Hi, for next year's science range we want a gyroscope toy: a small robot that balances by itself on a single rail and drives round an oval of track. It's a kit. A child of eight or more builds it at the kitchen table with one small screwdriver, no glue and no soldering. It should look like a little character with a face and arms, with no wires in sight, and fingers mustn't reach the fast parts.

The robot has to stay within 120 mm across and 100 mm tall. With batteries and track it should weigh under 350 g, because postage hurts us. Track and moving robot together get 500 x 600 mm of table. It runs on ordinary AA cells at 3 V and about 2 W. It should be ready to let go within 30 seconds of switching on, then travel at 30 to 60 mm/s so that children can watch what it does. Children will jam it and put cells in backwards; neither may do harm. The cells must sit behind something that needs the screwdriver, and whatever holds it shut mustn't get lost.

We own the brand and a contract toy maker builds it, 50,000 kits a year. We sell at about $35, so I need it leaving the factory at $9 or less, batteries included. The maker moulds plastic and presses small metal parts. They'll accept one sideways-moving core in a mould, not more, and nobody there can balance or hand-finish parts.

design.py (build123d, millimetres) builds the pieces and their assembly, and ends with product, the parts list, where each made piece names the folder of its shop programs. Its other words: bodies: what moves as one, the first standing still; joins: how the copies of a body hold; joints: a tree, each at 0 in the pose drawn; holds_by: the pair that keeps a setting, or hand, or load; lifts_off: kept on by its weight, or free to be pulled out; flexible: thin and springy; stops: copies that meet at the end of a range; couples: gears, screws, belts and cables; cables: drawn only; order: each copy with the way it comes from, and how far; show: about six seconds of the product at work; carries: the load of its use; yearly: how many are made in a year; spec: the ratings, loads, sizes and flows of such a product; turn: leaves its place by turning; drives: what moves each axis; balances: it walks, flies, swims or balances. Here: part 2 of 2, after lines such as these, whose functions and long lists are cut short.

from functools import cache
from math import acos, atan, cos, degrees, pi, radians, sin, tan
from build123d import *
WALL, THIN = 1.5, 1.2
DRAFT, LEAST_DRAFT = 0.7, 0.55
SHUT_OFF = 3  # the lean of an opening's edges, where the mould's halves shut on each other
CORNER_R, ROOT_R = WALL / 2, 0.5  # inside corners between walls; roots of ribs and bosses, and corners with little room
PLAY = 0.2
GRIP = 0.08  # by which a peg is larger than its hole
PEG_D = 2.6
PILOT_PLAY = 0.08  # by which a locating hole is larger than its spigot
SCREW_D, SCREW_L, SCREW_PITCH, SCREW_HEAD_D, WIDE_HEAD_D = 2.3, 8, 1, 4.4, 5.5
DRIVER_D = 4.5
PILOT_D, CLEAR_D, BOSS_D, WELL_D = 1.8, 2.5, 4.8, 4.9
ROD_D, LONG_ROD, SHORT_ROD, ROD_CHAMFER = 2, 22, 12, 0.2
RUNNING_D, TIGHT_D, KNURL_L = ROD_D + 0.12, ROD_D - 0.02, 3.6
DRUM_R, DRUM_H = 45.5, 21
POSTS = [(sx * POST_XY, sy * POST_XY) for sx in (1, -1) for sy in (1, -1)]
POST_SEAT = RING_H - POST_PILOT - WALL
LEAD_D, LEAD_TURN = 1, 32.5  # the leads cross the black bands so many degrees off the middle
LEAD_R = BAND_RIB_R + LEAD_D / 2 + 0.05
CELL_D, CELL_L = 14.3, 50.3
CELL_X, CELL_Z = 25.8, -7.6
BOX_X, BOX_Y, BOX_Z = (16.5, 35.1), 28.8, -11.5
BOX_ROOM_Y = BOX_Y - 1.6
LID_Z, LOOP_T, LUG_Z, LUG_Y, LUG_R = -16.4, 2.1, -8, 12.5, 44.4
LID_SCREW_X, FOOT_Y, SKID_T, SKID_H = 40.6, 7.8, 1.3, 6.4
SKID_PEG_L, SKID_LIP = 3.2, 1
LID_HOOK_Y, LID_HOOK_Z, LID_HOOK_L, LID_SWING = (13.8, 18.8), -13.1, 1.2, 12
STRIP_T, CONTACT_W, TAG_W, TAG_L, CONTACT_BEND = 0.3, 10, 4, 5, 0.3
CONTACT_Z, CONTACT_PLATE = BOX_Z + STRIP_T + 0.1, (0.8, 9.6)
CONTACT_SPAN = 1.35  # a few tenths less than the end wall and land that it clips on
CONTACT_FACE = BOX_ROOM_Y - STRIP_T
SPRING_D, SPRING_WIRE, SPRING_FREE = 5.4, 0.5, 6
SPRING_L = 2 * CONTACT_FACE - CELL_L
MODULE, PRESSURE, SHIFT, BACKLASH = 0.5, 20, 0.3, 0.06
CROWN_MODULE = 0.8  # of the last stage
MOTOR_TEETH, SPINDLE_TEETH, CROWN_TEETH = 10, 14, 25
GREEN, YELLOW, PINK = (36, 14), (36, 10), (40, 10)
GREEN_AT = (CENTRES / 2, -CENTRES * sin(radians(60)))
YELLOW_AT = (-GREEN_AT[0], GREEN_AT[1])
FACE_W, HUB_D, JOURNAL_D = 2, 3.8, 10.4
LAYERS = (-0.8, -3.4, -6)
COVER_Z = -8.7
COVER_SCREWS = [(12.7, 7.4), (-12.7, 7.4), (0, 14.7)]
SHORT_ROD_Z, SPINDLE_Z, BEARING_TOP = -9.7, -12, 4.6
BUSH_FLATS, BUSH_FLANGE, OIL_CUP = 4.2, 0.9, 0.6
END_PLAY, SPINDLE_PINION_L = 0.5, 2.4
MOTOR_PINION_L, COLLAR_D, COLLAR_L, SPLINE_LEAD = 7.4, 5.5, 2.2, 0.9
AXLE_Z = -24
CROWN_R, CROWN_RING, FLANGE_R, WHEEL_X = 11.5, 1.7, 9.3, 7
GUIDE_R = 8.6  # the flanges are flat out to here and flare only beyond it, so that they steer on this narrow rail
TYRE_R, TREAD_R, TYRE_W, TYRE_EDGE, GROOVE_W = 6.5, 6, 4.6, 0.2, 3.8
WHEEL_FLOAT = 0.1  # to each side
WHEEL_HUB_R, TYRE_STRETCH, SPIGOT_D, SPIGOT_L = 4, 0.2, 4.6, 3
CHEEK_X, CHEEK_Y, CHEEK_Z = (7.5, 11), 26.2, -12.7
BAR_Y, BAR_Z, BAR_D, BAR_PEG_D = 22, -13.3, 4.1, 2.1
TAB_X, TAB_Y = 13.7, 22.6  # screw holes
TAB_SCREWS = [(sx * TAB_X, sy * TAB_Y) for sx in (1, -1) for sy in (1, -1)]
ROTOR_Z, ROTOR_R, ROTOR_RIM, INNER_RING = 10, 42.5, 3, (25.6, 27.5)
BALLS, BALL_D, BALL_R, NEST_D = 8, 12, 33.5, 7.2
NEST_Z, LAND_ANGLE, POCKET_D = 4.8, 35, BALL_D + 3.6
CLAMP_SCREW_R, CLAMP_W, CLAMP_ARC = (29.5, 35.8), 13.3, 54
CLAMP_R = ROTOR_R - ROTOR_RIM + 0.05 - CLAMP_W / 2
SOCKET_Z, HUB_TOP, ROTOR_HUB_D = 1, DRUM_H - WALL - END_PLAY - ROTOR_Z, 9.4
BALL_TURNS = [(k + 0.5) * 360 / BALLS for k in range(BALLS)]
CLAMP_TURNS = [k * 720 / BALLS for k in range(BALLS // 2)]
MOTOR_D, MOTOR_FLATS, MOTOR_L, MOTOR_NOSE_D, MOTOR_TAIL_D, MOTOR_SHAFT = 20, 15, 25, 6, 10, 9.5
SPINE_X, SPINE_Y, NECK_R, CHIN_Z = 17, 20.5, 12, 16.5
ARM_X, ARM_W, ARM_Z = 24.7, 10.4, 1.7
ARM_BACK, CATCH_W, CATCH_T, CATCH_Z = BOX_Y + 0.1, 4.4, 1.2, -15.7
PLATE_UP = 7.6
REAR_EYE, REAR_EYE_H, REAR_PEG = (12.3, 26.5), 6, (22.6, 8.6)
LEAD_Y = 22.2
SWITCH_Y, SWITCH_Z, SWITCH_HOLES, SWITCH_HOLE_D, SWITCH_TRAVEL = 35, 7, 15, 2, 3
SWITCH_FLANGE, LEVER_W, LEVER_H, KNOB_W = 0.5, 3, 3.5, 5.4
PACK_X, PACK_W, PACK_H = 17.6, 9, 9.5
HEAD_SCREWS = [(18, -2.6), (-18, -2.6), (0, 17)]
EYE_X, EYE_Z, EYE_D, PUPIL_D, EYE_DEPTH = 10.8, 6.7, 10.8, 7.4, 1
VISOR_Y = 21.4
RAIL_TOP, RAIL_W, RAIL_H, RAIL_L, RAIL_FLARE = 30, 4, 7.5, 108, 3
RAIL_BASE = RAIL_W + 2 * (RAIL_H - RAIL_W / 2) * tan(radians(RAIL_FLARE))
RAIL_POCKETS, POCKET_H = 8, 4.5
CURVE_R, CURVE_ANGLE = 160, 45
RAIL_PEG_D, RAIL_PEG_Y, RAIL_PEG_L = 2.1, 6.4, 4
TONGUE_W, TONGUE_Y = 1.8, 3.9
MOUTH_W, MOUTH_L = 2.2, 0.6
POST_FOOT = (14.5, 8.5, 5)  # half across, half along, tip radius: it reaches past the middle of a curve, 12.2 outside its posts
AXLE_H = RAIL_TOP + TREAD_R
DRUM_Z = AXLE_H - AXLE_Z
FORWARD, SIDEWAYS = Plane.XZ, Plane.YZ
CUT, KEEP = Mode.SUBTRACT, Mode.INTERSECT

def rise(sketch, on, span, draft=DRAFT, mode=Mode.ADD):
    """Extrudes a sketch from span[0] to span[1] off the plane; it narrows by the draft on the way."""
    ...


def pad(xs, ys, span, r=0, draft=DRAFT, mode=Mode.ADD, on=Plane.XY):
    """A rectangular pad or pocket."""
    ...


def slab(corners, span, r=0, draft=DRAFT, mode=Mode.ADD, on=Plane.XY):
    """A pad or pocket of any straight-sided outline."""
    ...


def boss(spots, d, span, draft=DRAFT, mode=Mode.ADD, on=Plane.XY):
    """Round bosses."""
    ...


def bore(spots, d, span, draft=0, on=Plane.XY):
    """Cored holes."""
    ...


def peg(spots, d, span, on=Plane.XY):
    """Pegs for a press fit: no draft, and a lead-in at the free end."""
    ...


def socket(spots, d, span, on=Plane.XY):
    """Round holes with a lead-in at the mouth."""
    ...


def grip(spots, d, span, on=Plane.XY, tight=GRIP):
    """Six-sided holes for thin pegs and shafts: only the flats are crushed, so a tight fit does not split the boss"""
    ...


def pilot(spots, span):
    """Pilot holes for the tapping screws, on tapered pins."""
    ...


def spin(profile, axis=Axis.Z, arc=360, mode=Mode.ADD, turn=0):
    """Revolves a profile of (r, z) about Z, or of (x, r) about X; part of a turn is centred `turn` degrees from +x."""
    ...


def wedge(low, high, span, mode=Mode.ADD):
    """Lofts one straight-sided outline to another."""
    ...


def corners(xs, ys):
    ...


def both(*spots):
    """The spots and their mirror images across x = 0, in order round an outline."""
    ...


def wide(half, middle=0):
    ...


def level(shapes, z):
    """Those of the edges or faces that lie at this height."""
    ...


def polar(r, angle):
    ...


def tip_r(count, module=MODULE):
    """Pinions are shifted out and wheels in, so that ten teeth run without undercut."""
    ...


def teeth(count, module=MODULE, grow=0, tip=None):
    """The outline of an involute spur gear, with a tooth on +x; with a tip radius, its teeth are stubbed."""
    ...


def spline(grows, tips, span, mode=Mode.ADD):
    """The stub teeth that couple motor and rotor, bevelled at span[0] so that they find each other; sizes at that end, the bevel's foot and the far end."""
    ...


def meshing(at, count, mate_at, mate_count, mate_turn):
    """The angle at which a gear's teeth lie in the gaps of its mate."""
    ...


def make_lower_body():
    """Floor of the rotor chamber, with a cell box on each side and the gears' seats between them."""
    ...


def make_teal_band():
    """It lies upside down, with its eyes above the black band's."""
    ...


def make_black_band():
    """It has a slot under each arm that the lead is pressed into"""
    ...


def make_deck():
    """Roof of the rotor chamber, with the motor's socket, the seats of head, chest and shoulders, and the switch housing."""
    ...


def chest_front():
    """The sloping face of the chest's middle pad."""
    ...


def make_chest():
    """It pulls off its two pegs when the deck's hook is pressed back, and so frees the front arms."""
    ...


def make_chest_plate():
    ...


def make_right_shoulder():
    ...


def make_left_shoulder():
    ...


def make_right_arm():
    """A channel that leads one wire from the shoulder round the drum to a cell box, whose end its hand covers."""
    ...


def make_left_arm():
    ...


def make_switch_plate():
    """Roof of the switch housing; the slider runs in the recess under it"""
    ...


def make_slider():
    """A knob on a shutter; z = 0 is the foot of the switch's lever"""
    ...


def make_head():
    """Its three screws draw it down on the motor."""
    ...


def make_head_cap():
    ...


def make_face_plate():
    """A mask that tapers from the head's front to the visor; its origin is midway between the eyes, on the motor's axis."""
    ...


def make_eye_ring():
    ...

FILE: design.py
# ---------------------------------------------------------------- cell lids and contacts
def make_cell_lid():
    """The right lid: a tray with a loop at each end for an arm's catch. Its inner edge hooks over the cheek, and it swings shut to a screw on its outer side."""
    floor, riser, loop_z = CELL_Z - CELL_D / 2 - 0.15, BOX_X[1] + 0.15, LID_Z + LOOP_T
    feet = [(LID_SCREW_X, FOOT_Y), (LID_SCREW_X, -FOOT_Y)]
    with BuildPart() as lid:
        pad((BOX_X[0] + 0.1, BOX_X[1] - 0.1), wide(BOX_Y - 0.1), (LID_Z, BOX_Z), draft=0)
        fillet(lid.edges().group_by(Axis.Z)[0].filter_by(Axis.Y), loop_z - LID_Z)
        for side in (1, -1):
            pad(wide(5.2, CELL_X), (side * (BOX_Y - 1), side * (ARM_BACK + 2.7)), (loop_z, LID_Z + 0.3), r=1, draft=0)
            pad(wide(CATCH_W / 2 + 2 * PLAY, CELL_X), (side * (BOX_Y - 0.1), side * (ARM_BACK + CATCH_T + 0.3)), (loop_z, LID_Z), draft=0, mode=CUT)
        # lug: a cup round the body's screw boss, on a riser with two gussets
        with BuildPart():
            boss([(0, 0)], 2 * LUG_R, (LUG_Z, -3.6))
            boss([(0, 0)], 2 * LUG_R - 0.6, (-3.6, -0.3))
            pad((riser, LUG_R + 1), wide(LUG_Y), (LUG_Z, 0), mode=KEEP)
            with BuildPart(mode=CUT):
                boss([(0, 0)], 2 * LUG_R - 2.6, (LUG_Z + WALL, 0), -DRAFT)
                pad((riser - 1, LUG_R), wide(LUG_Y - WALL), (LUG_Z + WALL, 0), draft=-DRAFT, mode=KEEP)
        wedge(corners((riser, riser + 1.4), wide(LUG_Y)), corners((riser - 0.05, riser + 1.3), wide(LUG_Y - 0.05)), (LUG_Z, BOX_Z))
        wedge(corners((BOX_X[1] - 1, riser + 1.3), wide(LUG_Y - 0.05)), corners((BOX_X[1] - 1, BOX_X[1]), wide(LUG_Y - 0.1)), (BOX_Z, BOX_Z - 2))
        for side in (1, -1):
            wedge(corners((riser + 0.5, LUG_R - 2.4), (side * LUG_Y, side * (LUG_Y - 1.1))),
                  corners((riser + 0.5, riser + 1.3), (side * (LUG_Y - 0.05), side * (LUG_Y - 1.05))), (LUG_Z, BOX_Z))
        with BuildPart(mode=CUT):
            pad((BOX_X[0] + WALL, BOX_X[1] - WALL), wide(BOX_ROOM_Y + 0.12), (BOX_Z, floor))
            fillet(edges().group_by(Axis.Z)[0].filter_by(Axis.Y), 0.8)
        # two tongues that locate it inside the box, and two hooks
        inside, tip = BOX_X[1] - WALL, BOX_X[0] - PLAY - LID_HOOK_L
        for side in (1, -1):
            pad((inside - 1.1, inside - 0.1), wide(3, side * 20), (BOX_Z, BOX_Z + 1.1), draft=8)
            pad((inside - 1.1, inside + 0.6), wide(3, side * 20), (floor, BOX_Z), draft=0)
            slab([(tip, LID_HOOK_Z), (BOX_X[0] + 1, LID_HOOK_Z), (BOX_X[0] + 1, BOX_Z), (BOX_X[0], BOX_Z), (tip, BOX_Z - 0.6)], [side * y for y in LID_HOOK_Y], draft=0, on=FORWARD)
        bore([(LID_SCREW_X, 0)], CLEAR_D, (LUG_Z, LUG_Z + WALL))
        boss(feet, PEG_D + 2.4, (LUG_Z + WALL, LUG_Z + SKID_PEG_L))
        grip(feet, PEG_D, (LUG_Z, LUG_Z + SKID_PEG_L))
    return lid.part


def make_skid():
    """The robot leans on it when its rotor stops; its middle foot cages the wide head of the lid's screw, and lets only the driver in."""
    feet = [(0, FOOT_Y), (0, -FOOT_Y)]
    with BuildPart() as skid:
        pad(wide(2.8), wide(FOOT_Y), (0, -SKID_T), draft=0)
        boss(feet, 5.8, (0, -5), 2)
        boss([(0, 0)], WIDE_HEAD_D + 2.2, (0, -SKID_H))
        peg(feet, PEG_D, (0, SKID_PEG_L))
        bore(feet, 2.6, (-5, -SKID_T), 2)
        bore([(0, 0)], WIDE_HEAD_D + 0.35, (0, SKID_LIP - SKID_H), DRAFT)
        bore([(0, 0)], DRIVER_D + PLAY, (SKID_LIP - SKID_H, -SKID_H))
    return skid.part


def make_contact():
    """A plate with a tag that clips over the end wall of a cell box and takes the lead; y = 0 is its face to the cell"""
    across = CONTACT_SPAN + 2 * STRIP_T
    with BuildPart() as contact:
        pad((0, across), (-STRIP_T, TAG_L), wide(TAG_W / 2), draft=0, on=SIDEWAYS)
        fillet(contact.edges().filter_by(Axis.X).group_by(Axis.Z)[0], CONTACT_BEND + STRIP_T)
        pad((STRIP_T, across - STRIP_T), (0, CONTACT_PLATE[1]), wide(TAG_W), r=CONTACT_BEND, draft=0, mode=CUT, on=SIDEWAYS)
        pad(wide(CONTACT_W / 2), CONTACT_PLATE, (0, -STRIP_T), r=CONTACT_BEND, draft=0, on=FORWARD)
    return contact.part


def make_cell_spring():
    with BuildPart() as spring:
        boss([(0, 0)], SPRING_D, (0, SPRING_L), 0)
        bore([(0, 0)], SPRING_D - 2 * SPRING_WIRE, (0, SPRING_L))
    return spring.part


# ---------------------------------------------------------------- rotor
def make_rotor():
    """A spoked disc; the balls' pockets and eight webs tie its rim to an inner ring. Each ball pulls 80 N on two lands, which stresses the rim to 6 MPa.
    It runs between the bush below and the motor's bearing above: the collar of the motor's pinion centres its hub, and the teeth only drive it"""
    top, skirt, webs, foot = NEST_Z + WALL, PLAY - NEST_Z, WALL + PLAY - NEST_Z, BEARING_TOP + END_PLAY - ROTOR_Z
    rim, lean, bend = ROTOR_R - ROTOR_RIM, (NEST_Z - webs) * tan(radians(DRAFT)), CORNER_R + PLAY
    pockets = [polar(BALL_R, turn) for turn in BALL_TURNS]
    screws = [polar(r, turn) for r in CLAMP_SCREW_R for turn in CLAMP_TURNS]
    with BuildPart() as rotor:
        spin([(0, top), (ROTOR_R - 0.6, top), (ROTOR_R, top - 0.6), (ROTOR_R - 0.13, -top), (rim + 0.13, -top), (rim + lean, webs),
              (INNER_RING[0] + 0.1, webs), (INNER_RING[0], NEST_Z), (0, NEST_Z)])
        for spoke in (Plane.XY.rotated((0, 0, turn)) for turn in range(0, 360, 360 // BALLS)):
            pad((3.5, INNER_RING[0] + 1), wide(WALL / 2), (NEST_Z, SOCKET_Z - THIN), on=spoke)
        boss([(0, 0)], ROTOR_HUB_D, (NEST_Z, SOCKET_Z - THIN))
        fillet(level(rotor.edges(), NEST_Z), CORNER_R)
        with BuildSketch() as windows:
            Circle(23)
            Circle(9, mode=CUT)
            with PolarLocations(0, BALLS):
                Rectangle(25, 3.6, align=(Align.MIN, Align.CENTER), mode=CUT)
            fillet(windows.vertices(), 1.2)
        rise(windows.sketch, Plane.XY, (NEST_Z, top), mode=CUT)
        # chambers between inner ring, rim, ball pockets, webs and screw bosses, rounded in every corner
        with BuildPart(mode=CUT):
            with BuildSketch(mode=Mode.PRIVATE) as chambers:
                Circle(rim - bend)
                Circle(INNER_RING[1] + bend, mode=CUT)
                with Locations(*pockets):
                    Circle(POCKET_D / 2 + bend, mode=CUT)
                with Locations(*screws):
                    Circle(BOSS_D / 2 + bend, mode=CUT)
                with PolarLocations(BALL_R, BALLS):
                    Rectangle(BALL_R, WALL + 2 * bend, mode=CUT)
                offset(amount=bend)
            rise(chambers.sketch, Plane.XY, (NEST_Z, webs), -DRAFT)
            fillet(level(edges(), NEST_Z), CORNER_R)
        boss(pockets, POCKET_D - 2 * PLAY, (webs, skirt))
        # each ball's pocket, with its two lands
        with BuildPart(mode=Mode.PRIVATE) as pocket:
            boss([(0, 0)], BALL_D + 0.5, (skirt, NEST_Z))
            fillet(level(pocket.edges(), NEST_Z), CORNER_R)
            for land in (Plane.XY.rotated((0, 0, side * LAND_ANGLE)) for side in (1, -1)):
                pad(wide(0.5, BALL_D / 2 + 0.57), wide(BALL_D / 4), (skirt, NEST_Z), draft=-DRAFT, mode=CUT, on=land)
        add([Rot(0, 0, turn) * Pos(BALL_R, 0) * pocket.part for turn in BALL_TURNS], mode=CUT)
        bore(pockets, NEST_D, (NEST_Z, top))
        boss(screws, BOSS_D - 2 * PLAY, (webs, WALL - NEST_Z))
        pilot(screws, (WALL - NEST_Z, NEST_Z))
        boss([(0, 0)], ROTOR_HUB_D, (top, HUB_TOP))
        boss([(0, 0)], 5.2, (SOCKET_Z - THIN, foot))
        for z in (top, SOCKET_Z - THIN):
            fillet(level(rotor.edges(), z).filter_by(GeomType.CIRCLE).sort_by_distance((0, 0, z))[0], CORNER_R)
        socket([(0, 0)], TIGHT_D, (foot, SPINDLE_Z + LONG_ROD - ROTOR_Z))
        shoulder = HUB_TOP - COLLAR_L - END_PLAY - 0.3
        socket([(0, 0)], COLLAR_D + PILOT_PLAY, (HUB_TOP, shoulder))
        spline((0.28, 0.14, 0.08), [COLLAR_D / 2 - less for less in (0, 0.02, 0.07)], (shoulder, SOCKET_Z), CUT)
    return rotor.part


def make_ball_clamp():
    """Holds two balls up in their pockets, and is centred by the rim; z = 0 is its face to the rotor"""
    screws = [(r, 0) for r in CLAMP_SCREW_R]
    with BuildPart() as clamp:
        with BuildSketch() as outline:
            SlotArc(Edge.make_three_point_arc(*[polar(CLAMP_R, turn) for turn in (-CLAMP_ARC / 2, 0, CLAMP_ARC / 2)]), CLAMP_W)
        rise(outline.sketch, Plane.XY, (0, -WALL), 0)
        bore([polar(BALL_R, side * BALL_TURNS[0]) for side in (1, -1)], NEST_D, (0, -WALL))
        # the screws' heads lie sunk, clear of the floor
        boss(screws, WELL_D + 2.2, (0, WALL), 0)
        bore(screws, WELL_D - 0.1, (-WALL, 0))
        bore(screws, CLEAR_D, (0, WALL))
    return clamp.part


# ---------------------------------------------------------------- gears
def gear_wheel(count, top):
    """The wheel of a compound gear, with its dished top face at z = top."""
    rise(teeth(count), Plane.XY, (top, top - FACE_W), 0)
    spin([(4, top), (4.4, top - 0.6), (tip_r(count) - 2.7, top - 0.6), (tip_r(count) - 2.3, top)], mode=CUT)


def make_green_gear():
    with BuildPart() as gear:
        gear_wheel(GREEN[0], LAYERS[0])
        rise(teeth(GREEN[1]), Plane.XY, (LAYERS[0] - FACE_W, LAYERS[2] + 0.3), 0)
        boss([(0, 0)], HUB_D, (LAYERS[2] + 0.3, COVER_Z + 0.05), 0)
        socket([(0, 0)], RUNNING_D, (LAYERS[0], COVER_Z))
    return gear.part


def make_yellow_gear():
    with BuildPart() as gear:
        gear_wheel(YELLOW[0], LAYERS[1])
        rise(teeth(YELLOW[1]), Plane.XY, (LAYERS[1] - FACE_W, COVER_Z + 0.05), 0)
        socket([(0, 0)], RUNNING_D, (LAYERS[1], COVER_Z))
    return gear.part


def make_pink_gear():
    """Its coarse pinion drives the crown gear; its blind bore holds oil and is the step bearing of the rotor's spindle"""
    top, seat = LAYERS[2], COVER_Z + 0.05
    with BuildPart() as gear:
        gear_wheel(PINK[0], top)
        boss([(0, 0)], JOURNAL_D + 2, (top - FACE_W, seat), 0)
        boss([(0, 0)], JOURNAL_D, (seat, COVER_Z - WALL), 0)
        rise(teeth(PINK[1], CROWN_MODULE), Plane.XY, (COVER_Z - WALL, AXLE_Z + FLANGE_R + 0.3), 0)
        bore([(0, 0)], JOURNAL_D - 1.8, (top, COVER_Z), 5)
        boss([(0, 0)], HUB_D + 0.4, (COVER_Z, LAYERS[1] - PLAY), 2)
        socket([(0, 0)], RUNNING_D, (LAYERS[1] - PLAY, SPINDLE_Z))
    return gear.part


def make_spindle_pinion():
    """Pressed on until it meets the floor, while the rotor's hub lies against the deck: that leaves the end play."""
    with BuildPart() as gear:
        rise(teeth(SPINDLE_TEETH), Plane.XY, (0, SPINDLE_PINION_L), 0)
        grip([(0, 0)], ROD_D, (SPINDLE_PINION_L, 0))
    return gear.part


def make_motor_pinion():
    """Pressed on flush with the shaft's end; teeth and collar pass the deck's hole with room to spare"""
    neck = MOTOR_PINION_L - COLLAR_L
    with BuildPart() as gear:
        spline((-0.2, 0, 0), [COLLAR_D / 2 - 0.15] * 3, (0, neck))
        boss([(0, 0)], COLLAR_D, (neck, MOTOR_PINION_L), 0)
        grip([(0, 0)], ROD_D, (MOTOR_PINION_L, 0))
    return gear.part


def make_spindle_bush():
    with BuildPart() as bush:
        with BuildSketch():
            RegularPolygon(BUSH_FLATS / 2, 6, major_radius=False, rotation=30)
        extrude(amount=BEARING_TOP)
        boss([(0, 0)], BUSH_FLATS + 2, (BEARING_TOP, BEARING_TOP - BUSH_FLANGE), 0)
        bore([(0, 0)], RUNNING_D, (0, BEARING_TOP))
        bore([(0, 0)], RUNNING_D + 2 * OIL_CUP, (BEARING_TOP, BEARING_TOP - OIL_CUP), 45)
    return bush.part


def make_gear_cover():
    """A cup of three lobes; where it is open at the sides, the cell boxes close it. z = 0 is its floor."""
    lobes = [((0, 0), PINK[0]), (GREEN_AT, GREEN[0]), (YELLOW_AT, YELLOW[0])]
    depth, rods, open_x = -COVER_Z - 0.05, [GREEN_AT, YELLOW_AT], BOX_X[0] - 2.2
    with BuildPart() as cover:
        for at, count in lobes:
            boss([at], 2 * tip_r(count) + 3.3, (-WALL, depth))
        for at, count in lobes:
            with BuildPart(mode=CUT):
                boss([at], 2 * tip_r(count) + 1, (depth, 0))
                fillet(level(edges(), 0), CORNER_R)
        for side in (1, -1):
            pad((side * open_x, side * BOX_X[1]), (-25, 0), (0, depth), draft=-DRAFT, mode=CUT)
        pad(wide(BOX_X[0] - 0.3), wide(BOX_Y), (-WALL, depth), draft=0, mode=KEEP)
        for x, y in COVER_SCREWS:
            boss([(x, y)], 6, (0, -WALL), 0)
            boss([(x * 0.85, y * 0.85)], 6, (0, -WALL), 0)
        bore(COVER_SCREWS, CLEAR_D, (0, -WALL))
        boss(rods, BOSS_D, (-WALL, -WALL - 0.6), 0)
        socket(rods, ROD_D + 0.05, (0, SHORT_ROD_Z - COVER_Z - 0.1))
        socket([(0, 0)], JOURNAL_D + PLAY, (0, -WALL))
    return cover.part


# ---------------------------------------------------------------- wheel
def make_crown_flange():
    """The wheel's left half, about X: the hub for the tyre, a smooth face that steers on the rail, and behind it a crown gear for the last pinion."""
    inside, ring_x = TYRE_W / 2, CROWN_RING - WHEEL_X
    tip_x = -round(CROWN_MODULE * (PINK[1] / 2 + SHIFT - 1), 2)
    with BuildPart() as flange:
        spin([(-WHEEL_X, 6.9), (-WHEEL_X, CROWN_R), (ring_x, CROWN_R), (ring_x, FLANGE_R), (tip_x + 0.15, FLANGE_R - 0.1), (-inside, GUIDE_R),
              (-inside, WHEEL_HUB_R + 0.025), (inside - 0.4, WHEEL_HUB_R - 0.025), (inside, WHEEL_HUB_R - 0.3), (inside, 0),
              (-WHEEL_X, 0), (-WHEEL_X, 2.2), (-inside - WALL, 2.3), (-inside - WALL, 6.6)], Axis.X)
        with BuildPart(mode=Mode.PRIVATE) as tooth:
            flank = [(ring_x - 0.1, 0.76), (ring_x + 0.35, 0.72), (tip_x, 0.2)]
            slab([*[(x, -y) for x, y in flank], *reversed(flank)], (GUIDE_R, CROWN_R - 0.1), draft=0)
        add([tooth.part.rotate(Axis.X, (k + 0.5) * 360 / CROWN_TEETH) for k in range(CROWN_TEETH)])
        socket([(0, 0)], SPIGOT_D - GRIP, (TYRE_W / 2, TYRE_W / 2 - SPIGOT_L - PLAY), SIDEWAYS)
        socket([(0, 0)], RUNNING_D, (TYRE_W / 2 - SPIGOT_L - PLAY, -WHEEL_X), SIDEWAYS)
    return flange.part


def make_plain_flange():
    """The wheel's right half, about X; it carries no torque, and the cheeks keep it in the hub."""
    inside = TYRE_W / 2
    with BuildPart() as flange:
        spin([(inside, 0), (inside, GUIDE_R), (WHEEL_X - 1.9, FLANGE_R), (WHEEL_X, FLANGE_R), (WHEEL_X, FLANGE_R - 1.3),
              (inside + WALL, GUIDE_R - 1.2), (inside + WALL, 2.3), (WHEEL_X, 2.2), (WHEEL_X, 0)], Axis.X)
        peg([(0, 0)], SPIGOT_D, (inside, inside - SPIGOT_L), SIDEWAYS)
        socket([(0, 0)], RUNNING_D, (WHEEL_X, inside - SPIGOT_L), SIDEWAYS)
    return flange.part


def make_tyre():
    """A rubber ring with a groove for the rail's crown, about X."""
    half, lip, bead = TYRE_W / 2, GROOVE_W / 2, WHEEL_HUB_R - TYRE_STRETCH
    with BuildPart() as tyre:
        with BuildSketch(Plane.XZ):
            with BuildLine():
                Polyline(*both((lip, TYRE_R), (half - TYRE_EDGE, TYRE_R), (half, TYRE_R - TYRE_EDGE), (half, bead)))
                ThreePointArc((lip, TYRE_R), (0, TREAD_R), (-lip, TYRE_R))
            make_face()
        revolve(axis=Axis.X)
    return tyre.part


def make_cheek():
    """The right side of the wheel's fork; the left is the same piece turned about. Its crossbar pegs into the other."""
    inner, outer = CHEEK_X
    web, low = outer - THIN, AXLE_Z - 3.4
    with BuildPart() as cheek:
        slab(both((CHEEK_Y, CHEEK_Z), (CHEEK_Y, CHEEK_Z - 1), (3.5, low)), (outer, inner), on=SIDEWAYS)
        slab(both((CHEEK_Y - 1.6, CHEEK_Z + 4), (CHEEK_Y - 1.6, CHEEK_Z - 0.3), (3.1, low + 1.3)), (inner, web), mode=CUT, on=SIDEWAYS)
        for side in (1, -1):
            pad((side * (CHEEK_Y - 1.6), side * CHEEK_Y), (CHEEK_Z - 0.5, -PLAY), (outer, inner), on=SIDEWAYS)
            # screw tab
            y = side * TAB_Y
            pad(wide(CHEEK_Y - TAB_Y, y), (CHEEK_Z - 4.2, CHEEK_Z), (web, BOX_X[0] - PLAY), draft=LEAST_DRAFT, on=SIDEWAYS)
            pad(wide(WELL_D / 2 - 0.1, y), (CHEEK_Z - 6, CHEEK_Z - WALL), (outer, BOX_X[0]), draft=-LEAST_DRAFT, mode=CUT, on=SIDEWAYS)
            bore([(TAB_X, y)], CLEAR_D, (CHEEK_Z + 1, CHEEK_Z - 2))
            pad((TAB_X, BOX_X[0]), wide(CLEAR_D / 2, y), (CHEEK_Z + 1, CHEEK_Z - 2), draft=0, mode=CUT)
            # ledge for a hook of the cell lid
            ledge = LID_HOOK_Z - 0.05
            pad((side * (LID_HOOK_Y[0] - 0.3), side * (LID_HOOK_Y[1] + 1)), (ledge - WALL, ledge), (outer, BOX_X[0] - PLAY), draft=LEAST_DRAFT, on=SIDEWAYS)
        boss([(0, AXLE_Z)], 5, (web, WHEEL_X + WHEEL_FLOAT), on=SIDEWAYS)
        socket([(0, AXLE_Z)], TIGHT_D, (WHEEL_X + WHEEL_FLOAT, outer), SIDEWAYS)
        boss([(-BAR_Y, BAR_Z)], BAR_D, (outer, -inner), LEAST_DRAFT, on=SIDEWAYS)
        peg([(-BAR_Y, BAR_Z)], BAR_PEG_D, (-inner, -inner - 2.1), SIDEWAYS)
        boss([(BAR_Y, BAR_Z)], BAR_D, (outer, inner), on=SIDEWAYS)
        grip([(BAR_Y, BAR_Z)], BAR_PEG_D, (inner, web), SIDEWAYS)
    return cheek.part


# ---------------------------------------------------------------- track
STRAIGHT_ENDS = [Plane((0, -side * RAIL_L / 2, 0), x_dir=(side, 0, 0), z_dir=(0, 0, 1)) for side in (1, -1)]
CURVED_ENDS = [Plane(polar(CURVE_R, -side * CURVE_ANGLE / 2), x_dir=polar(side, -side * CURVE_ANGLE / 2), z_dir=(0, 0, 1)) for side in (1, -1)]


def rail_section(x):
    """z = 0 is the rail's crown."""
    half = RAIL_W / 2
    with BuildSketch(Plane.XZ) as section:
        with BuildLine():
            Polyline((x - half, -half), (x - RAIL_BASE / 2, -RAIL_H), (x + RAIL_BASE / 2, -RAIL_H), (x + half, -half))
            ThreePointArc((x + half, -half), (x, 0), (x - half, -half))
        make_face()
    return section.sketch


def rail_mouth(on, mode=Mode.ADD):
    """The flared mouth of the slot in a rail's end"""
    pad(wide(MOUTH_W / 2), wide(MOUTH_L), (-RAIL_H, RAIL_PEG_L + PLAY - RAIL_H), draft=SHUT_OFF, mode=mode, on=on)


def rail_end(on):
    """A slot for the post's tongue, which takes the twist, and a hole for its peg; the rail runs off along the plane's y."""
    pad(wide((TONGUE_W - GRIP) / 2), (-1, TONGUE_Y + PLAY), (-RAIL_H, RAIL_PEG_L + PLAY - RAIL_H), draft=LEAST_DRAFT, mode=CUT, on=on)
    rail_mouth(on, CUT)
    grip([(0, RAIL_PEG_Y)], RAIL_PEG_D, (-RAIL_H, RAIL_PEG_L + PLAY - RAIL_H), on, tight=0.05)


def rail_pockets(length, place):
    """A row of pockets from below, with ribs between them against twist; place gives the plane at a distance from the rail's middle."""
    step = (length - 2 * (RAIL_PEG_Y + RAIL_PEG_D)) / RAIL_POCKETS
    for k in range(RAIL_POCKETS):
        pad(wide(RAIL_BASE / 2 - 1.3), wide(step / 2 - 0.75), (-RAIL_H, POCKET_H - RAIL_H), draft=RAIL_FLARE, mode=CUT, on=place((k + 0.5 - RAIL_POCKETS / 2) * step))


def make_straight_rail():
    end = RAIL_L / 2
    with BuildPart() as rail:
        extrude(rail_section(0), end, both=True)
        pad(wide(RAIL_W), wide(end), (-RAIL_H, 0), mode=KEEP)
        rail_pockets(RAIL_L, lambda y: Plane.XY.shift_origin((0, y, 0)))
        for on in STRAIGHT_ENDS:
            rail_end(on)
    return rail.part


def make_curved_rail():
    """An eighth of a circle about the origin, centred on +x."""
    with BuildPart() as rail:
        revolve(rail_section(CURVE_R).rotate(Axis.Z, -CURVE_ANGLE / 2), Axis.Z, CURVE_ANGLE)
        slab([(0, 0), polar(2 * CURVE_R, -CURVE_ANGLE / 2), polar(2 * CURVE_R, CURVE_ANGLE / 2)], (-RAIL_H, 0), mode=KEEP)
        rail_pockets(CURVE_R * radians(CURVE_ANGLE), lambda run: Plane(Rot(0, 0, degrees(run / CURVE_R)) * Pos(CURVE_R, 0, 0)))
        for on in CURVED_ENDS:
            rail_end(on)
    return rail.part


def post_foot(inset):
    """The outline of a post's foot: a blunt lens across the rail."""
    across, along, tip = (size - inset for size in POST_FOOT)
    r = ((across - tip) ** 2 + along ** 2 - tip ** 2) / (2 * (along - tip))
    with BuildSketch() as lens:
        for side, mode in ((1, Mode.ADD), (-1, KEEP)):
            with Locations((0, side * (r - along))):
                Circle(r, mode=mode)
        fillet(lens.vertices().filter_by_position(Axis.Y, -1, 1), tip)
    return lens.sketch


def make_rail_post():
    """A wide foot, a hollow column and a blade; a tongue across the joint and a peg for each rail."""
    top, foot, shoulder = RAIL_TOP - RAIL_H, 4.5, 17
    with BuildPart() as post:
        rise(post_foot(0), Plane.XY, (0, THIN))
        rise(post_foot(0.7), Plane.XY, (THIN, foot), 2)
        boss([(0, 0)], 8, (foot, shoulder))
        pad(wide(RAIL_W / 2 - 0.1), wide(RAIL_PEG_Y + 1.3), (foot, top), r=1.2, draft=LEAST_DRAFT)
        pad(wide(TONGUE_W / 2), wide(TONGUE_Y), (top, top + RAIL_PEG_L), draft=LEAST_DRAFT)
        chamfer(post.edges().group_by(Axis.Z)[-1], 0.2)
        peg([(0, RAIL_PEG_Y), (0, -RAIL_PEG_Y)], RAIL_PEG_D, (top, top + RAIL_PEG_L))
        rise(post_foot(2.1), Plane.XY, (0, foot - WALL), 2, CUT)
        bore([(0, 0)], 5.2, (foot - WALL, shoulder - WALL), DRAFT)
    return post.part


# ---------------------------------------------------------------- rods and bought parts
def make_screw():
    with BuildPart() as screw:
        spin([(0, -SCREW_L), (0.25, -SCREW_L), (SCREW_D / 2, 1.85 - SCREW_L), (SCREW_D / 2, 0), (SCREW_HEAD_D / 2, 0), (SCREW_HEAD_D / 2, 1.1), (1.45, 1.9), (0, 1.9)])
        for xs, ys in ((wide(1.1), wide(0.25)), (wide(0.25), wide(1.1))):
            pad(xs, ys, (1.9, 0.9), draft=0, mode=CUT)
    return screw.part


def make_lid_screw():
    """The same screw with a washer head."""
    with BuildPart() as screw:
        add(make_screw())
        boss([(0, 0)], WIDE_HEAD_D, (0, 0.6), 0)
    return screw.part


def make_rod(length):
    with BuildPart() as rod:
        boss([(0, 0)], ROD_D, (0, length), 0)
        chamfer(rod.edges().filter_by(GeomType.CIRCLE), ROD_CHAMFER)
    return rod.part


def make_long_rod():
    """Spindle and axle; the last KNURL_L of its upper end is knurled, and bites in the rotor or the right cheek"""
    return make_rod(LONG_ROD)


def make_ball():
    with BuildPart() as ball:
        Sphere(BALL_D / 2)
    return ball.part


def make_cell():
    with BuildPart() as cell:
        boss([(0, 0)], CELL_D, (0, CELL_L - 1.2), 0)
        chamfer(cell.edges().filter_by(GeomType.CIRCLE), 0.4)
        boss([(0, 0)], 5.1, (CELL_L - 1.2, CELL_L), 0)
    return cell.part


def make_motor_can():
    """z = 0 is the face that the shaft leaves, downward; the two tags stand at the top of the front flat."""
    with BuildPart() as can:
        boss([(0, 0)], MOTOR_D, (0, MOTOR_L), 0)
        pad(wide(MOTOR_D), wide(MOTOR_FLATS / 2), (0, MOTOR_L), draft=0, mode=KEEP)
        boss([(0, 0)], MOTOR_NOSE_D, (0, -1.6), 0)
        boss([(0, 0)], MOTOR_TAIL_D, (MOTOR_L, MOTOR_L + 2), 0)
        for x in (3, -3):
            pad(wide(0.75, x), (-MOTOR_FLATS / 2 - 1.4, -MOTOR_FLATS / 2), (MOTOR_L - 2.3, MOTOR_L - 2), draft=0)
        # suppression capacitor, a ceramic disc across the tags
        boss([(0, MOTOR_L)], 4, (MOTOR_FLATS / 2 + 0.1, MOTOR_FLATS / 2 + 1.6), 0, on=FORWARD)
        for side in (1, -1):
            slab([(side * 0.8, MOTOR_L - 1), (side * 2.4, MOTOR_L - 2.2), (side * 3, MOTOR_L - 2.2), (side * 1.4, MOTOR_L - 1)],
                 wide(0.2, MOTOR_FLATS / 2 + 0.8), draft=0, on=FORWARD)
        # PTC fuse in series with the winding, a disc that lies on the rear flat and feels its heat
        boss([(0, MOTOR_L - 5)], 6.5, (-MOTOR_FLATS / 2, -MOTOR_FLATS / 2 - 1.8), 0, on=FORWARD)
        bore([(0, 0)], ROD_D + 0.05, (-1.6, MOTOR_L + 1))
    return can.part


def make_motor_shaft():
    with BuildPart() as shaft:
        boss([(0, 0)], ROD_D, (-MOTOR_SHAFT, MOTOR_L + 0.9), 0)
    return shaft.part


def make_switch_body():
    """z = 0 is the underside of its flange."""
    with BuildPart() as switch:
        pad(wide(9.75), wide(2.75), (0, SWITCH_FLANGE), draft=0)
        pad(wide(5.5), wide(2.75), (0, -4.5), draft=0)
        for x in (3, 0, -3):
            pad(wide(0.2, x), wide(0.6), (-4.5, -6.5), draft=0)
        bore(both((SWITCH_HOLES / 2, 0)), SWITCH_HOLE_D, (0, SWITCH_FLANGE))
        pad(wide((LEVER_W + SWITCH_TRAVEL) / 2), wide(LEVER_W / 2 + 0.05), (SWITCH_FLANGE, -2), draft=0, mode=CUT)
    return switch.part


def make_switch_lever():
    with BuildPart() as lever:
        pad(wide(LEVER_W / 2), wide(LEVER_W / 2), (-1.95 - SWITCH_FLANGE, LEVER_H), draft=0)
    return lever.part


# ---------------------------------------------------------------- places
BODY = Pos(0, 0, DRUM_Z)
DECK = BODY * Pos(0, 0, DRUM_H)
HEAD = DECK * Pos(0, 0, CHIN_Z)
WAIST = BODY * Pos(0, 0, DRUM_H / 2)
ROTOR = BODY * Pos(0, 0, ROTOR_Z)
AXLE = BODY * Pos(0, 0, AXLE_Z)
SWITCH = DECK * Pos(0, SWITCH_Y, SWITCH_Z)
LEVER = SWITCH * Pos(-SWITCH_TRAVEL / 2, 0, SWITCH_FLANGE)
FROM_BELOW, ABOUT = Rot(180, 0, 0), Rot(0, 0, 180)
SIDES = (Location(), ABOUT)
YELLOW_TURN = meshing(YELLOW_AT, YELLOW[1], (0, 0), PINK[0], 0)
GREEN_TURN = meshing(GREEN_AT, GREEN[1], YELLOW_AT, YELLOW[0], YELLOW_TURN)
SPINDLE_TURN = meshing((0, 0), SPINDLE_TEETH, GREEN_AT, GREEN[0], GREEN_TURN)
OVAL = [Pos(-CURVE_R, 0, 0) * side for side in SIDES]
BENDS = 180 // CURVE_ANGLE  # in each half of the oval

if __name__ == "__main__":
    black_band, teal_band, right_arm, left_arm, eye_ring = make_black_band(), make_teal_band(), make_right_arm(), make_left_arm(), make_eye_ring()
    cell_lid, skid, contact, cell_spring, cell = make_cell_lid(), make_skid(), make_contact(), make_cell_spring(), make_cell()
    cheek, ball_clamp, ball, screw, lid_screw = make_cheek(), make_ball_clamp(), make_ball(), make_screw(), make_lid_screw()
    long_rod, short_rod = make_long_rod(), make_rod(SHORT_ROD)
    straight_rail, curved_rail, rail_post = make_straight_rail(), make_curved_rail(), make_rail_post()
    assembly = Compound(children=[
        *[half * Pos(CURVE_R, 0, RAIL_TOP) * straight_rail for half in OVAL],  # Straight rail
        *[half * Pos(0, RAIL_L / 2, RAIL_TOP) * Rot(0, 0, (k + 0.5) * CURVE_ANGLE) * curved_rail for half in OVAL for k in range(BENDS)],  # Curved rail
        *[half * Pos(0, RAIL_L / 2, 0) * Rot(0, 0, k * CURVE_ANGLE) * Pos(CURVE_R, 0, 0) * rail_post for half in OVAL for k in range(BENDS + 1)],  # Rail post
        BODY * make_lower_body(),  # Lower body-1
        DECK * make_deck(),  # Deck-1
        *[WAIST * side * Rot(0, 0, -90) * black_band for side in SIDES],  # Black band
        *[WAIST * side * FROM_BELOW * teal_band for side in SIDES],  # Teal band
        *[BODY * side * right_arm for side in SIDES],  # Right arm
        *[BODY * side * left_arm for side in SIDES],  # Left arm
        DECK * make_chest(),  # Chest-1
        DECK * chest_front().location * Pos(0, PLATE_UP, 0) * make_chest_plate(),  # Chest plate-1
        DECK * make_right_shoulder(),  # Right shoulder-1
        DECK * make_left_shoulder(),  # Left shoulder-1
        HEAD * make_head(),  # Head-1
        HEAD * make_head_cap(),  # Head cap-1
        HEAD * Pos(0, 0, EYE_Z) * make_face_plate(),  # Face plate-1
        *[HEAD * FORWARD.location * Pos(x, EYE_Z, VISOR_Y) * eye_ring for x in (EYE_X, -EYE_X)],  # Eye ring
        SWITCH * make_switch_body(),  # Switch body-1
        LEVER * make_switch_lever(),  # Switch lever-1
        LEVER * make_slider(),  # Slider-1
        DECK * Pos(0, SWITCH_Y, PACK_H) * make_switch_plate(),  # Switch plate-1
        DECK * make_motor_can(),  # Motor can-1
        DECK * make_motor_shaft(),  # Motor shaft-1
        DECK * Pos(0, 0, -MOTOR_SHAFT) * make_motor_pinion(),  # Motor pinion-1
        ROTOR * make_rotor(),  # Rotor-1
        *[ROTOR * Pos(*polar(BALL_R, turn), 0) * ball for turn in BALL_TURNS],  # Ball
        *[ROTOR * Rot(0, 0, turn) * Pos(0, 0, -NEST_Z) * ball_clamp for turn in CLAMP_TURNS],  # Ball clamp
        BODY * make_spindle_bush(),  # Spindle bush-1
        BODY * Pos(0, 0, SPINDLE_Z) * long_rod,  # Long rod-1
        BODY * Pos(0, 0, -END_PLAY - SPINDLE_PINION_L) * Rot(0, 0, SPINDLE_TURN) * make_spindle_pinion(),  # Spindle pinion-1
        *[BODY * Pos(x, y, SHORT_ROD_Z) * short_rod for x, y in (GREEN_AT, YELLOW_AT)],  # Short rod
        BODY * Pos(*GREEN_AT, 0) * Rot(0, 0, GREEN_TURN) * make_green_gear(),  # Green gear-1
        BODY * Pos(*YELLOW_AT, 0) * Rot(0, 0, YELLOW_TURN) * make_yellow_gear(),  # Yellow gear-1
        BODY * make_pink_gear(),  # Pink gear-1
        BODY * Pos(0, 0, COVER_Z) * make_gear_cover(),  # Gear cover-1
        *[BODY * side * cheek for side in SIDES],  # Cheek
        AXLE * SIDEWAYS.location * Pos(0, 0, -LONG_ROD / 2) * long_rod,  # Long rod-2
        AXLE * make_crown_flange(),  # Crown flange-1
        AXLE * make_plain_flange(),  # Plain flange-1
        AXLE * make_tyre(),  # Tyre-1
        *[BODY * side * cell_lid for side in SIDES],  # Cell lid
        *[BODY * side * Pos(LID_SCREW_X, 0, LUG_Z) * skid for side in SIDES],  # Skid
        *[BODY * side * Pos(CELL_X, 0, CONTACT_Z) * end * Pos(0, CONTACT_FACE, 0) * contact for side in SIDES for end in SIDES],  # Contact
        *[BODY * side * FORWARD.location * Pos(CELL_X, CELL_Z, -CONTACT_FACE) * cell_spring for side in SIDES],  # Cell spring
        *[BODY * side * FORWARD.location * Pos(CELL_X, CELL_Z, CONTACT_FACE - CELL_L) * cell for side in SIDES],  # Cell
        *[ROTOR * Pos(*polar(r, turn), -NEST_Z) * FROM_BELOW * screw for turn in CLAMP_TURNS for r in CLAMP_SCREW_R],  # Screw
        *[BODY * Pos(x, y, COVER_Z - WALL) * FROM_BELOW * screw for x, y in COVER_SCREWS],  # Screw
        *[BODY * Pos(x, y, CHEEK_Z - WALL) * FROM_BELOW * screw for x, y in TAB_SCREWS],  # Screw
        *[BODY * Pos(x, y, POST_SEAT) * FROM_BELOW * screw for x, y in POSTS],  # Screw
        *[HEAD * Pos(x, y, WALL) * screw for x, y in HEAD_SCREWS],  # Screw
        *[DECK * Pos(x, y, REAR_EYE_H + WALL) * screw for x, y in both(REAR_EYE)],  # Screw
        *[BODY * side * Pos(LID_SCREW_X, 0, LUG_Z) * FROM_BELOW * lid_screw for side in SIDES],  # Lid screw
    ])

WHITE, BLACK, TEAL, ORANGE = "#f2f1ee plastic", "#1e1e20 plastic", "#35b79e plastic", "#f5791f plastic"


def moulded(folder, finish, material="ABS"):
    return {"folder": folder, "material": material, "finish": finish}


def copies(name, *numbers):
    return [f"{name}-{n}" for n in numbers]


def put(names, way=None, travel=30):
    return {"put": names, "from": way, "travel": travel} if way else {"put": names}


def hook_in(lid, side):
    """The lid is offered up at a slant, slid over the cheek's ledges and swung shut."""
    x, z = polar(LID_HOOK_L + 0.4, -LID_SWING)
    return {"put": [lid], "turn": {"at": [side * (BOX_X[0] - PLAY), 0, DRUM_Z + LID_HOOK_Z], "axis": [0, side, 0], "angle": LID_SWING}, "path": [[side * x, 0, z], [0, 0, -30]]}


def lead(finish, start, sx, sy):
    """A lead from its first points through a shoulder, down the inside of an arm, to the tag of a contact."""
    (y, x), deck = polar(LEAD_R, LEAD_TURN), DRUM_Z + DRUM_H
    arm = [((ARM_X, ARM_BACK, deck + 2.4), (0, 1, 0)), ((x, 36.5, deck + 2.4), (0, 1, 0)), ((x, y, deck - 2.6), (0, 0, -1)), ((x, y, DRUM_Z + 2), (0, 0, -1)),
           ((CELL_X, 35, DRUM_Z - 6.5), (0, -1, -0.5)), ((CELL_X, CONTACT_FACE + CONTACT_SPAN + 2 * STRIP_T, DRUM_Z + CELL_Z - 0.5), (0, -1, 0))]
    points = [((px, py, deck + pz), way) for (px, py, pz), way in start] + arm
    return {"d": LEAD_D, "finish": finish, "through": [["robot", [sx * p[0], sy * p[1], p[2]], [sx * w[0], sy * w[1], w[2]]] for p, w in points]}


def from_switch(pin):
    return [((pin, SWITCH_Y - 0.6, 1.3), (0, -1, 0)), ((pin, 28, 1.3), (0, -1, 0)), ((9, LEAD_Y, 1.3), (1, 0, 0)), ((SPINE_X + 2, LEAD_Y, 1.3), (1, 0, 0))]


FROM_MOTOR = [((3, 8.4, MOTOR_L - 2.3), (0, 0, -1)), ((2.6, 8.3, 11), (0, 0, -1)), ((0.6, 8.7, 6.5), (0, 0.3, -1)), ((0.6, 13.7, 3.2), (0, 1, 0)), ((6, 19, 3.2), (1, 0, 0)), ((18, 19.5, 2.6), (1, 0.1, 0))]
UP, DOWN, LEFT, RIGHT, FRONT, BACK = [0, 0, 1], [0, 0, -1], [-1, 0, 0], [1, 0, 0], [0, -1, 0], [0, 1, 0]
TRAVEL, PITCH = RAIL_L / 2, 25
REDUCTION = GREEN[0] * YELLOW[0] * PINK[0] * CROWN_TEETH / (SPINDLE_TEETH * GREEN[1] * YELLOW[1] * PINK[1])
TURN_A_MM = REDUCTION * degrees(1 / TREAD_R)  # degrees of the rotor; 66 to 1 gives 52 mm/s
MOTOR_RPM, MOTOR_RATED, MOTOR_STALL = 5500, 0.0014, 0.0041
MOTOR = "brushed DC motor size 130, 3 V, 0.95 W at 6500 rpm, with leads, suppression capacitor and PTC fuse 1.1 A"
SLIDE_SWITCH = "miniature slide switch SPDT, 3 A 6 V DC, with leads"
POSTS_ROUND = copies("Rail post", *range(1, 2 * BENDS + 3))
RAILS_ROUND = [*copies("Curved rail", *range(1, BENDS + 1)), "Straight rail-2", *copies("Curved rail", *range(BENDS + 1, 2 * BENDS + 1)), "Straight rail-1"]

product = {
    "name": "WABO gyroscopic monorail robot",
    "yearly": 50000,
    "pieces": {
        "Lower body": moulded("lower_body", WHITE),
        "Deck": moulded("deck", WHITE),
        "Black band": moulded("black_band", BLACK),
        "Teal band": moulded("teal_band", TEAL),
        "Right arm": moulded("right_arm", ORANGE),
        "Left arm": moulded("left_arm", ORANGE),
        "Chest": moulded("chest", BLACK),
        "Chest plate": moulded("chest_plate", ORANGE),
        "Right shoulder": moulded("right_shoulder", BLACK),
        "Left shoulder": moulded("left_shoulder", BLACK),
        "Head": moulded("head", BLACK),
        "Head cap": moulded("head_cap", WHITE),
        "Face plate": moulded("face_plate", BLACK),
        "Eye ring": moulded("eye_ring", TEAL),
        "Slider": moulded("slider", ORANGE),
        "Switch plate": moulded("switch_plate", BLACK),
        "Rotor": moulded("rotor", TEAL),
        "Ball clamp": moulded("ball_clamp", TEAL),
        "Motor pinion": moulded("motor_pinion", WHITE, "acetal (POM)"),
        "Spindle pinion": moulded("spindle_pinion", WHITE, "acetal (POM)"),
        "Spindle bush": moulded("spindle_bush", WHITE, "acetal (POM)"),
        "Green gear": moulded("green_gear", "#2f9a3a plastic", "acetal (POM)"),
        "Yellow gear": moulded("yellow_gear", "#ece83c plastic", "acetal (POM)"),
        "Pink gear": moulded("pink_gear", "#ee8cc0 plastic", "acetal (POM)"),
        "Gear cover": moulded("gear_cover", ORANGE),
        "Cheek": moulded("cheek", TEAL),
        "Crown flange": moulded("crown_flange", ORANGE, "acetal (POM)"),  # ABS in the kit, whose fine teeth would not fill here
        "Plain flange": moulded("plain_flange", ORANGE),
        "Tyre": moulded("tyre", "black rubber", "rubber NBR"),
        "Cell lid": moulded("cell_lid", BLACK),
        "Skid": moulded("skid", TEAL),
        "Straight rail": moulded("straight_rail", TEAL),
        "Curved rail": moulded("curved_rail", TEAL),
        "Rail post": moulded("rail_post", BLACK),
        "Contact": {"folder": "contact", "material": "brass C260", "finish": "nickel", "flexible": True},
        "Cell spring": {"folder": "cell_spring", "material": "spring steel", "finish": "nickel"},
        "Long rod": {"folder": "long_rod", "material": "cold-heading steel C10C", "finish": "nickel"},
        "Screw": {"bought": f"TAPPING {SCREW_D}x{SCREW_L}"},
        "Lid screw": {"bought": f"washer-head tapping screw {SCREW_D} x {SCREW_L}, head {WIDE_HEAD_D}, PH1", "finish": "zinc steel", "material": "steel",
                      "threads": [{"male": True, "d": SCREW_D, "pitch": -SCREW_PITCH, "from": [0, 0, 0], "to": [0, 0, -SCREW_L]}]},
        "Short rod": {"bought": f"ISO2338 {ROD_D}x{SHORT_ROD}"},
        "Ball": {"bought": f"BALL {BALL_D}"},
        "Cell": {"bought": "CELL AA", "grams": 23},
        "Motor can": {"bought": MOTOR, "finish": "zinc steel", "material": "steel", "grams": 16},
        "Motor shaft": {"bought": MOTOR, "finish": "steel", "material": "steel", "grams": 0.9},
        "Switch body": {"bought": SLIDE_SWITCH, "finish": "zinc steel", "material": "steel", "grams": 0.8},
        "Switch lever": {"bought": SLIDE_SWITCH, "finish": "black plastic", "material": "PA6", "grams": 0.1},
    },
    "bodies": {
        "track": RAILS_ROUND + POSTS_ROUND,
        "robot": ["Lower body-1", "Deck-1", "Chest-1", "Chest plate-1", "Right shoulder-1", "Left shoulder-1", "Head-1", "Head cap-1", "Face plate-1",
                  "Switch body-1", "Switch plate-1", "Motor can-1", "Gear cover-1", "Spindle bush-1", "Long rod-2",
                  *copies("Contact", 1, 2, 3, 4), *copies("Screw", *range(9, 25)),
                  *[copy for name in ("Black band", "Teal band", "Right arm", "Left arm", "Eye ring", "Short rod", "Cheek", "Cell lid", "Lid screw", "Skid", "Cell spring", "Cell")
                    for copy in copies(name, 1, 2)]],
        "rotor": ["Rotor-1", "Motor shaft-1", "Motor pinion-1", "Long rod-1", "Spindle pinion-1",
                  *copies("Ball", *range(1, 9)), *copies("Ball clamp", 1, 2, 3, 4), *copies("Screw", *range(1, 9))],
        "green gear": ["Green gear-1"],
        "yellow gear": ["Yellow gear-1"],
        "pink gear": ["Pink gear-1"],
        "wheel": ["Crown flange-1", "Plain flange-1", "Tyre-1"],
        "slider": ["Slider-1", "Switch lever-1"],
    },
    "joins": [[rail, POSTS_ROUND[(k + end) % len(POSTS_ROUND)], "press"] for k, rail in enumerate(RAILS_ROUND) for end in (0, 1)]
    + [[*pair, "press"] for pair in (
        ("Spindle bush-1", "Lower body-1"), ("Short rod-1", "Lower body-1"), ("Short rod-2", "Lower body-1"),
        ("Cheek-1", "Cheek-2"), ("Skid-1", "Cell lid-1"), ("Skid-2", "Cell lid-2"),
        ("Chest-1", "Deck-1"), ("Head cap-1", "Head-1"), ("Switch body-1", "Deck-1"), ("Slider-1", "Switch lever-1"),
        ("Long rod-1", "Rotor-1"), ("Long rod-1", "Spindle pinion-1"), ("Motor shaft-1", "Motor pinion-1"),
        ("Long rod-2", "Cheek-1"), ("Long rod-2", "Cheek-2"), ("Plain flange-1", "Crown flange-1"), ("Tyre-1", "Crown flange-1"))]
    + [[copy, "Deck-1", "press"] for name in ("Black band", "Teal band") for copy in copies(name, 1, 2)]
    + [[*pair, "snap"] for pair in (
        ("Chest-1", "Deck-1"), ("Chest plate-1", "Chest-1"), ("Switch plate-1", "Deck-1"),
        ("Head cap-1", "Head-1"), ("Face plate-1", "Head-1"), ("Eye ring-1", "Face plate-1"), ("Eye ring-2", "Face plate-1"))]
    + [[contact, "Lower body-1", "clamp"] for contact in copies("Contact", 1, 2, 3, 4)]
    + [["Cell spring-1", "Contact-1", "solder"], ["Cell spring-2", "Contact-3", "solder"]],
    "joints": [
        # The wheel only rests on the rail, and the spinning rotor holds the robot up as it pitches about the axle. It runs round the whole oval
        {"name": "run", "type": "turn-slide", "on": "track", "moves": "robot", "at": [0, 0, AXLE_H], "axis": FRONT, "about": RIGHT,
         "range": {"slide": [-TRAVEL, TRAVEL], "turn": [-PITCH, PITCH]}, "lifts_off": True, "holds_by": "load"},
        {"name": "rotor", "type": "hinge", "on": "robot", "moves": "rotor", "at": [0, 0, DRUM_Z + WALL], "axis": DOWN},
        {"name": "green gear", "type": "hinge", "on": "robot", "moves": "green gear", "at": [*GREEN_AT, DRUM_Z + LAYERS[1]], "axis": DOWN},
        {"name": "yellow gear", "type": "hinge", "on": "robot", "moves": "yellow gear", "at": [*YELLOW_AT, DRUM_Z + LAYERS[1]], "axis": DOWN},
        {"name": "pink gear", "type": "hinge", "on": "robot", "moves": "pink gear", "at": [0, 0, DRUM_Z + COVER_Z], "axis": DOWN},
        {"name": "wheel", "type": "hinge", "on": "robot", "moves": "wheel", "at": [0, 0, AXLE_H], "axis": RIGHT},
        {"name": "switch", "type": "slide", "on": "robot", "moves": "slider", "at": [-SWITCH_TRAVEL / 2, SWITCH_Y, DRUM_Z + DRUM_H + SWITCH_Z], "axis": RIGHT,
         "range": [0, SWITCH_TRAVEL], "holds_by": ["Switch lever-1", "Switch body-1"]},
    ],
    "stops": [{"joint": "switch", "at": at, "between": ["Switch lever-1", "Switch body-1"]} for at in (0, SWITCH_TRAVEL)],
    "couples": [
        {"follows": "green gear", "drive": "rotor", "ratio": -SPINDLE_TEETH / GREEN[0], "between": ["Green gear-1", "Spindle pinion-1"]},
        {"follows": "yellow gear", "drive": "green gear", "ratio": -GREEN[1] / YELLOW[0], "between": ["Yellow gear-1", "Green gear-1"]},
        {"follows": "pink gear", "drive": "yellow gear", "ratio": -YELLOW[1] / PINK[0], "between": ["Pink gear-1", "Yellow gear-1"]},
        {"follows": "wheel", "drive": "pink gear", "ratio": -PINK[1] / CROWN_TEETH, "between": ["Crown flange-1", "Pink gear-1"]},
        {"follows": "run.slide", "drive": "wheel", "ratio": radians(TREAD_R), "between": ["Straight rail-1", "Tyre-1"], "friction": True},
    ],
    # The motor has 1.7 ohm, 2.6 mN m an ampere and 0.19 A of idle current; cells and fuse add 0.45 ohm. Air and bearings take 2.5 mN m x (rpm / 8,000)^2
    # and the wheel 0.1, so it settles at 5,500 rpm and 1.28 mN m, with 0.8 W in its winding. After 20 s the rotor has 3,800 rpm; it balances the robot from 1,500.
    "drives": [{"joint": "rotor", "by": ["Motor can-1", "Motor shaft-1"], "rated": MOTOR_RATED, "peak": MOTOR_STALL, "speed": MOTOR_RPM * 6}],
    "balances": True,
    "carries": [{"on": ["Curved rail-2"], "newtons": 2.6}],
    # One rail of 3 V from two alkaline AA cells, 0.68 A running and 1.4 A at the start, in a single loop with no driver or sensor:
    # right cell + (front), red lead, PTC fuse and motor, black lead, left cell - (front); left cell + (rear), red lead, switch, black lead, right cell - (rear).
    # The switch stops it, and the fuse opens when a jammed motor heats its can to some 80 C. Each lead runs inside one arm
    "cables": [lead("red plastic", FROM_MOTOR, 1, -1), lead("black plastic", FROM_MOTOR, -1, -1),
               lead("black plastic", from_switch(3), 1, 1), lead("red plastic", from_switch(0), -1, 1)],
    # The leads come soldered to motor, switch and contacts, and are pressed into the bands' slots before the arms go on; they have no step of their own
    "order": [
        put(POSTS_ROUND[:1]), *[step for rail, post in zip(RAILS_ROUND, POSTS_ROUND[1:]) for step in (put([rail], UP), put([post], DOWN))], put(RAILS_ROUND[-1:], UP),
        {"group": "robot", "steps": [
            put(["Lower body-1"]), put(["Spindle bush-1"], UP),
            {"group": "rotor", "steps": [
                put(["Rotor-1"]), put(["Long rod-1"], DOWN),
                put(copies("Ball", *range(1, 9)), DOWN), put(copies("Ball clamp", 1, 2, 3, 4), DOWN), put(copies("Screw", *range(1, 9)), DOWN)]},
            put(["@rotor"], UP),
            {"group": "deck", "steps": [put(["Deck-1"]), put(copies("Teal band", 1, 2), DOWN), put(copies("Black band", 1, 2), DOWN)]},
            put(["@deck"], UP), put(copies("Screw", 16, 17, 18, 19), DOWN),
            put(["Spindle pinion-1"], DOWN), put(copies("Short rod", 1, 2), DOWN),
            put(["Green gear-1"], DOWN), put(["Yellow gear-1"], DOWN), put(["Pink gear-1"], DOWN),
            put(["Gear cover-1"], DOWN), put(copies("Screw", 9, 10, 11), DOWN),
            {"group": "fork", "steps": [
                put(["Cheek-1"]), put(["Long rod-2"], LEFT),
                {"group": "wheel", "steps": [put(["Crown flange-1"]), put(["Tyre-1"], RIGHT), put(["Plain flange-1"], RIGHT)]},
                put(["@wheel"], LEFT), put(["Cheek-2"], LEFT)]},
            put(["@fork"], DOWN), put(copies("Screw", 12, 13, 14, 15), DOWN),
            {"group": "motor", "steps": [put(["Motor can-1", "Motor shaft-1"]), put(["Motor pinion-1"], DOWN)]},
            put(["@motor"], UP, 40),
            put(["Switch body-1", "Switch lever-1"], UP), put(["Slider-1"], UP),
            {"group": "right spring contact", "steps": [put(["Contact-1"]), put(["Cell spring-1"], FRONT)]},
            {"group": "left spring contact", "steps": [put(["Contact-3"]), put(["Cell spring-2"], BACK)]},
            put(["@right spring contact"], DOWN), put(["@left spring contact"], DOWN), put(copies("Contact", 2, 4), DOWN),
            put(["Right arm-1", "Left arm-1"], FRONT), put(["Right arm-2", "Left arm-2"], BACK),
            {"group": "chest", "steps": [put(["Chest-1"]), put(["Chest plate-1"], list(chest_front().z_dir))]},
            put(["@chest"], UP, 50), put(["Right shoulder-1", "Left shoulder-1"], UP), put(copies("Screw", 23, 24), UP), put(["Switch plate-1"], UP),
            {"group": "face", "steps": [put(["Face plate-1"]), put(copies("Eye ring", 1, 2), FRONT)]},
            put(["Head-1"], UP), put(copies("Screw", 20, 21, 22), UP), put(["Head cap-1"], UP), put(["@face"], FRONT),
            put(copies("Cell", 1, 2), DOWN), hook_in("Cell lid-1", 1), hook_in("Cell lid-2", -1), put(copies("Lid screw", 1, 2), DOWN), put(copies("Skid", 1, 2), DOWN)]},
        put(["@robot"], UP),
    ],
    "show": [
        {"move": {"switch": SWITCH_TRAVEL}, "seconds": 0.5},
        {"move": {"rotor": TRAVEL / 3 * TURN_A_MM, "run.turn": 12}, "seconds": 1.5, "steady": True},
        {"move": {"rotor": 2 * TRAVEL / 3 * TURN_A_MM, "run.turn": -10}, "seconds": 1.5, "steady": True},
        {"move": {"rotor": TRAVEL * TURN_A_MM, "run.turn": 0}, "seconds": 1.5, "steady": True},
        {"move": {"switch": 0}, "seconds": 0.5},
    ],
    "spec": {"grams": 308, "volts": 3, "watts": 2},
}
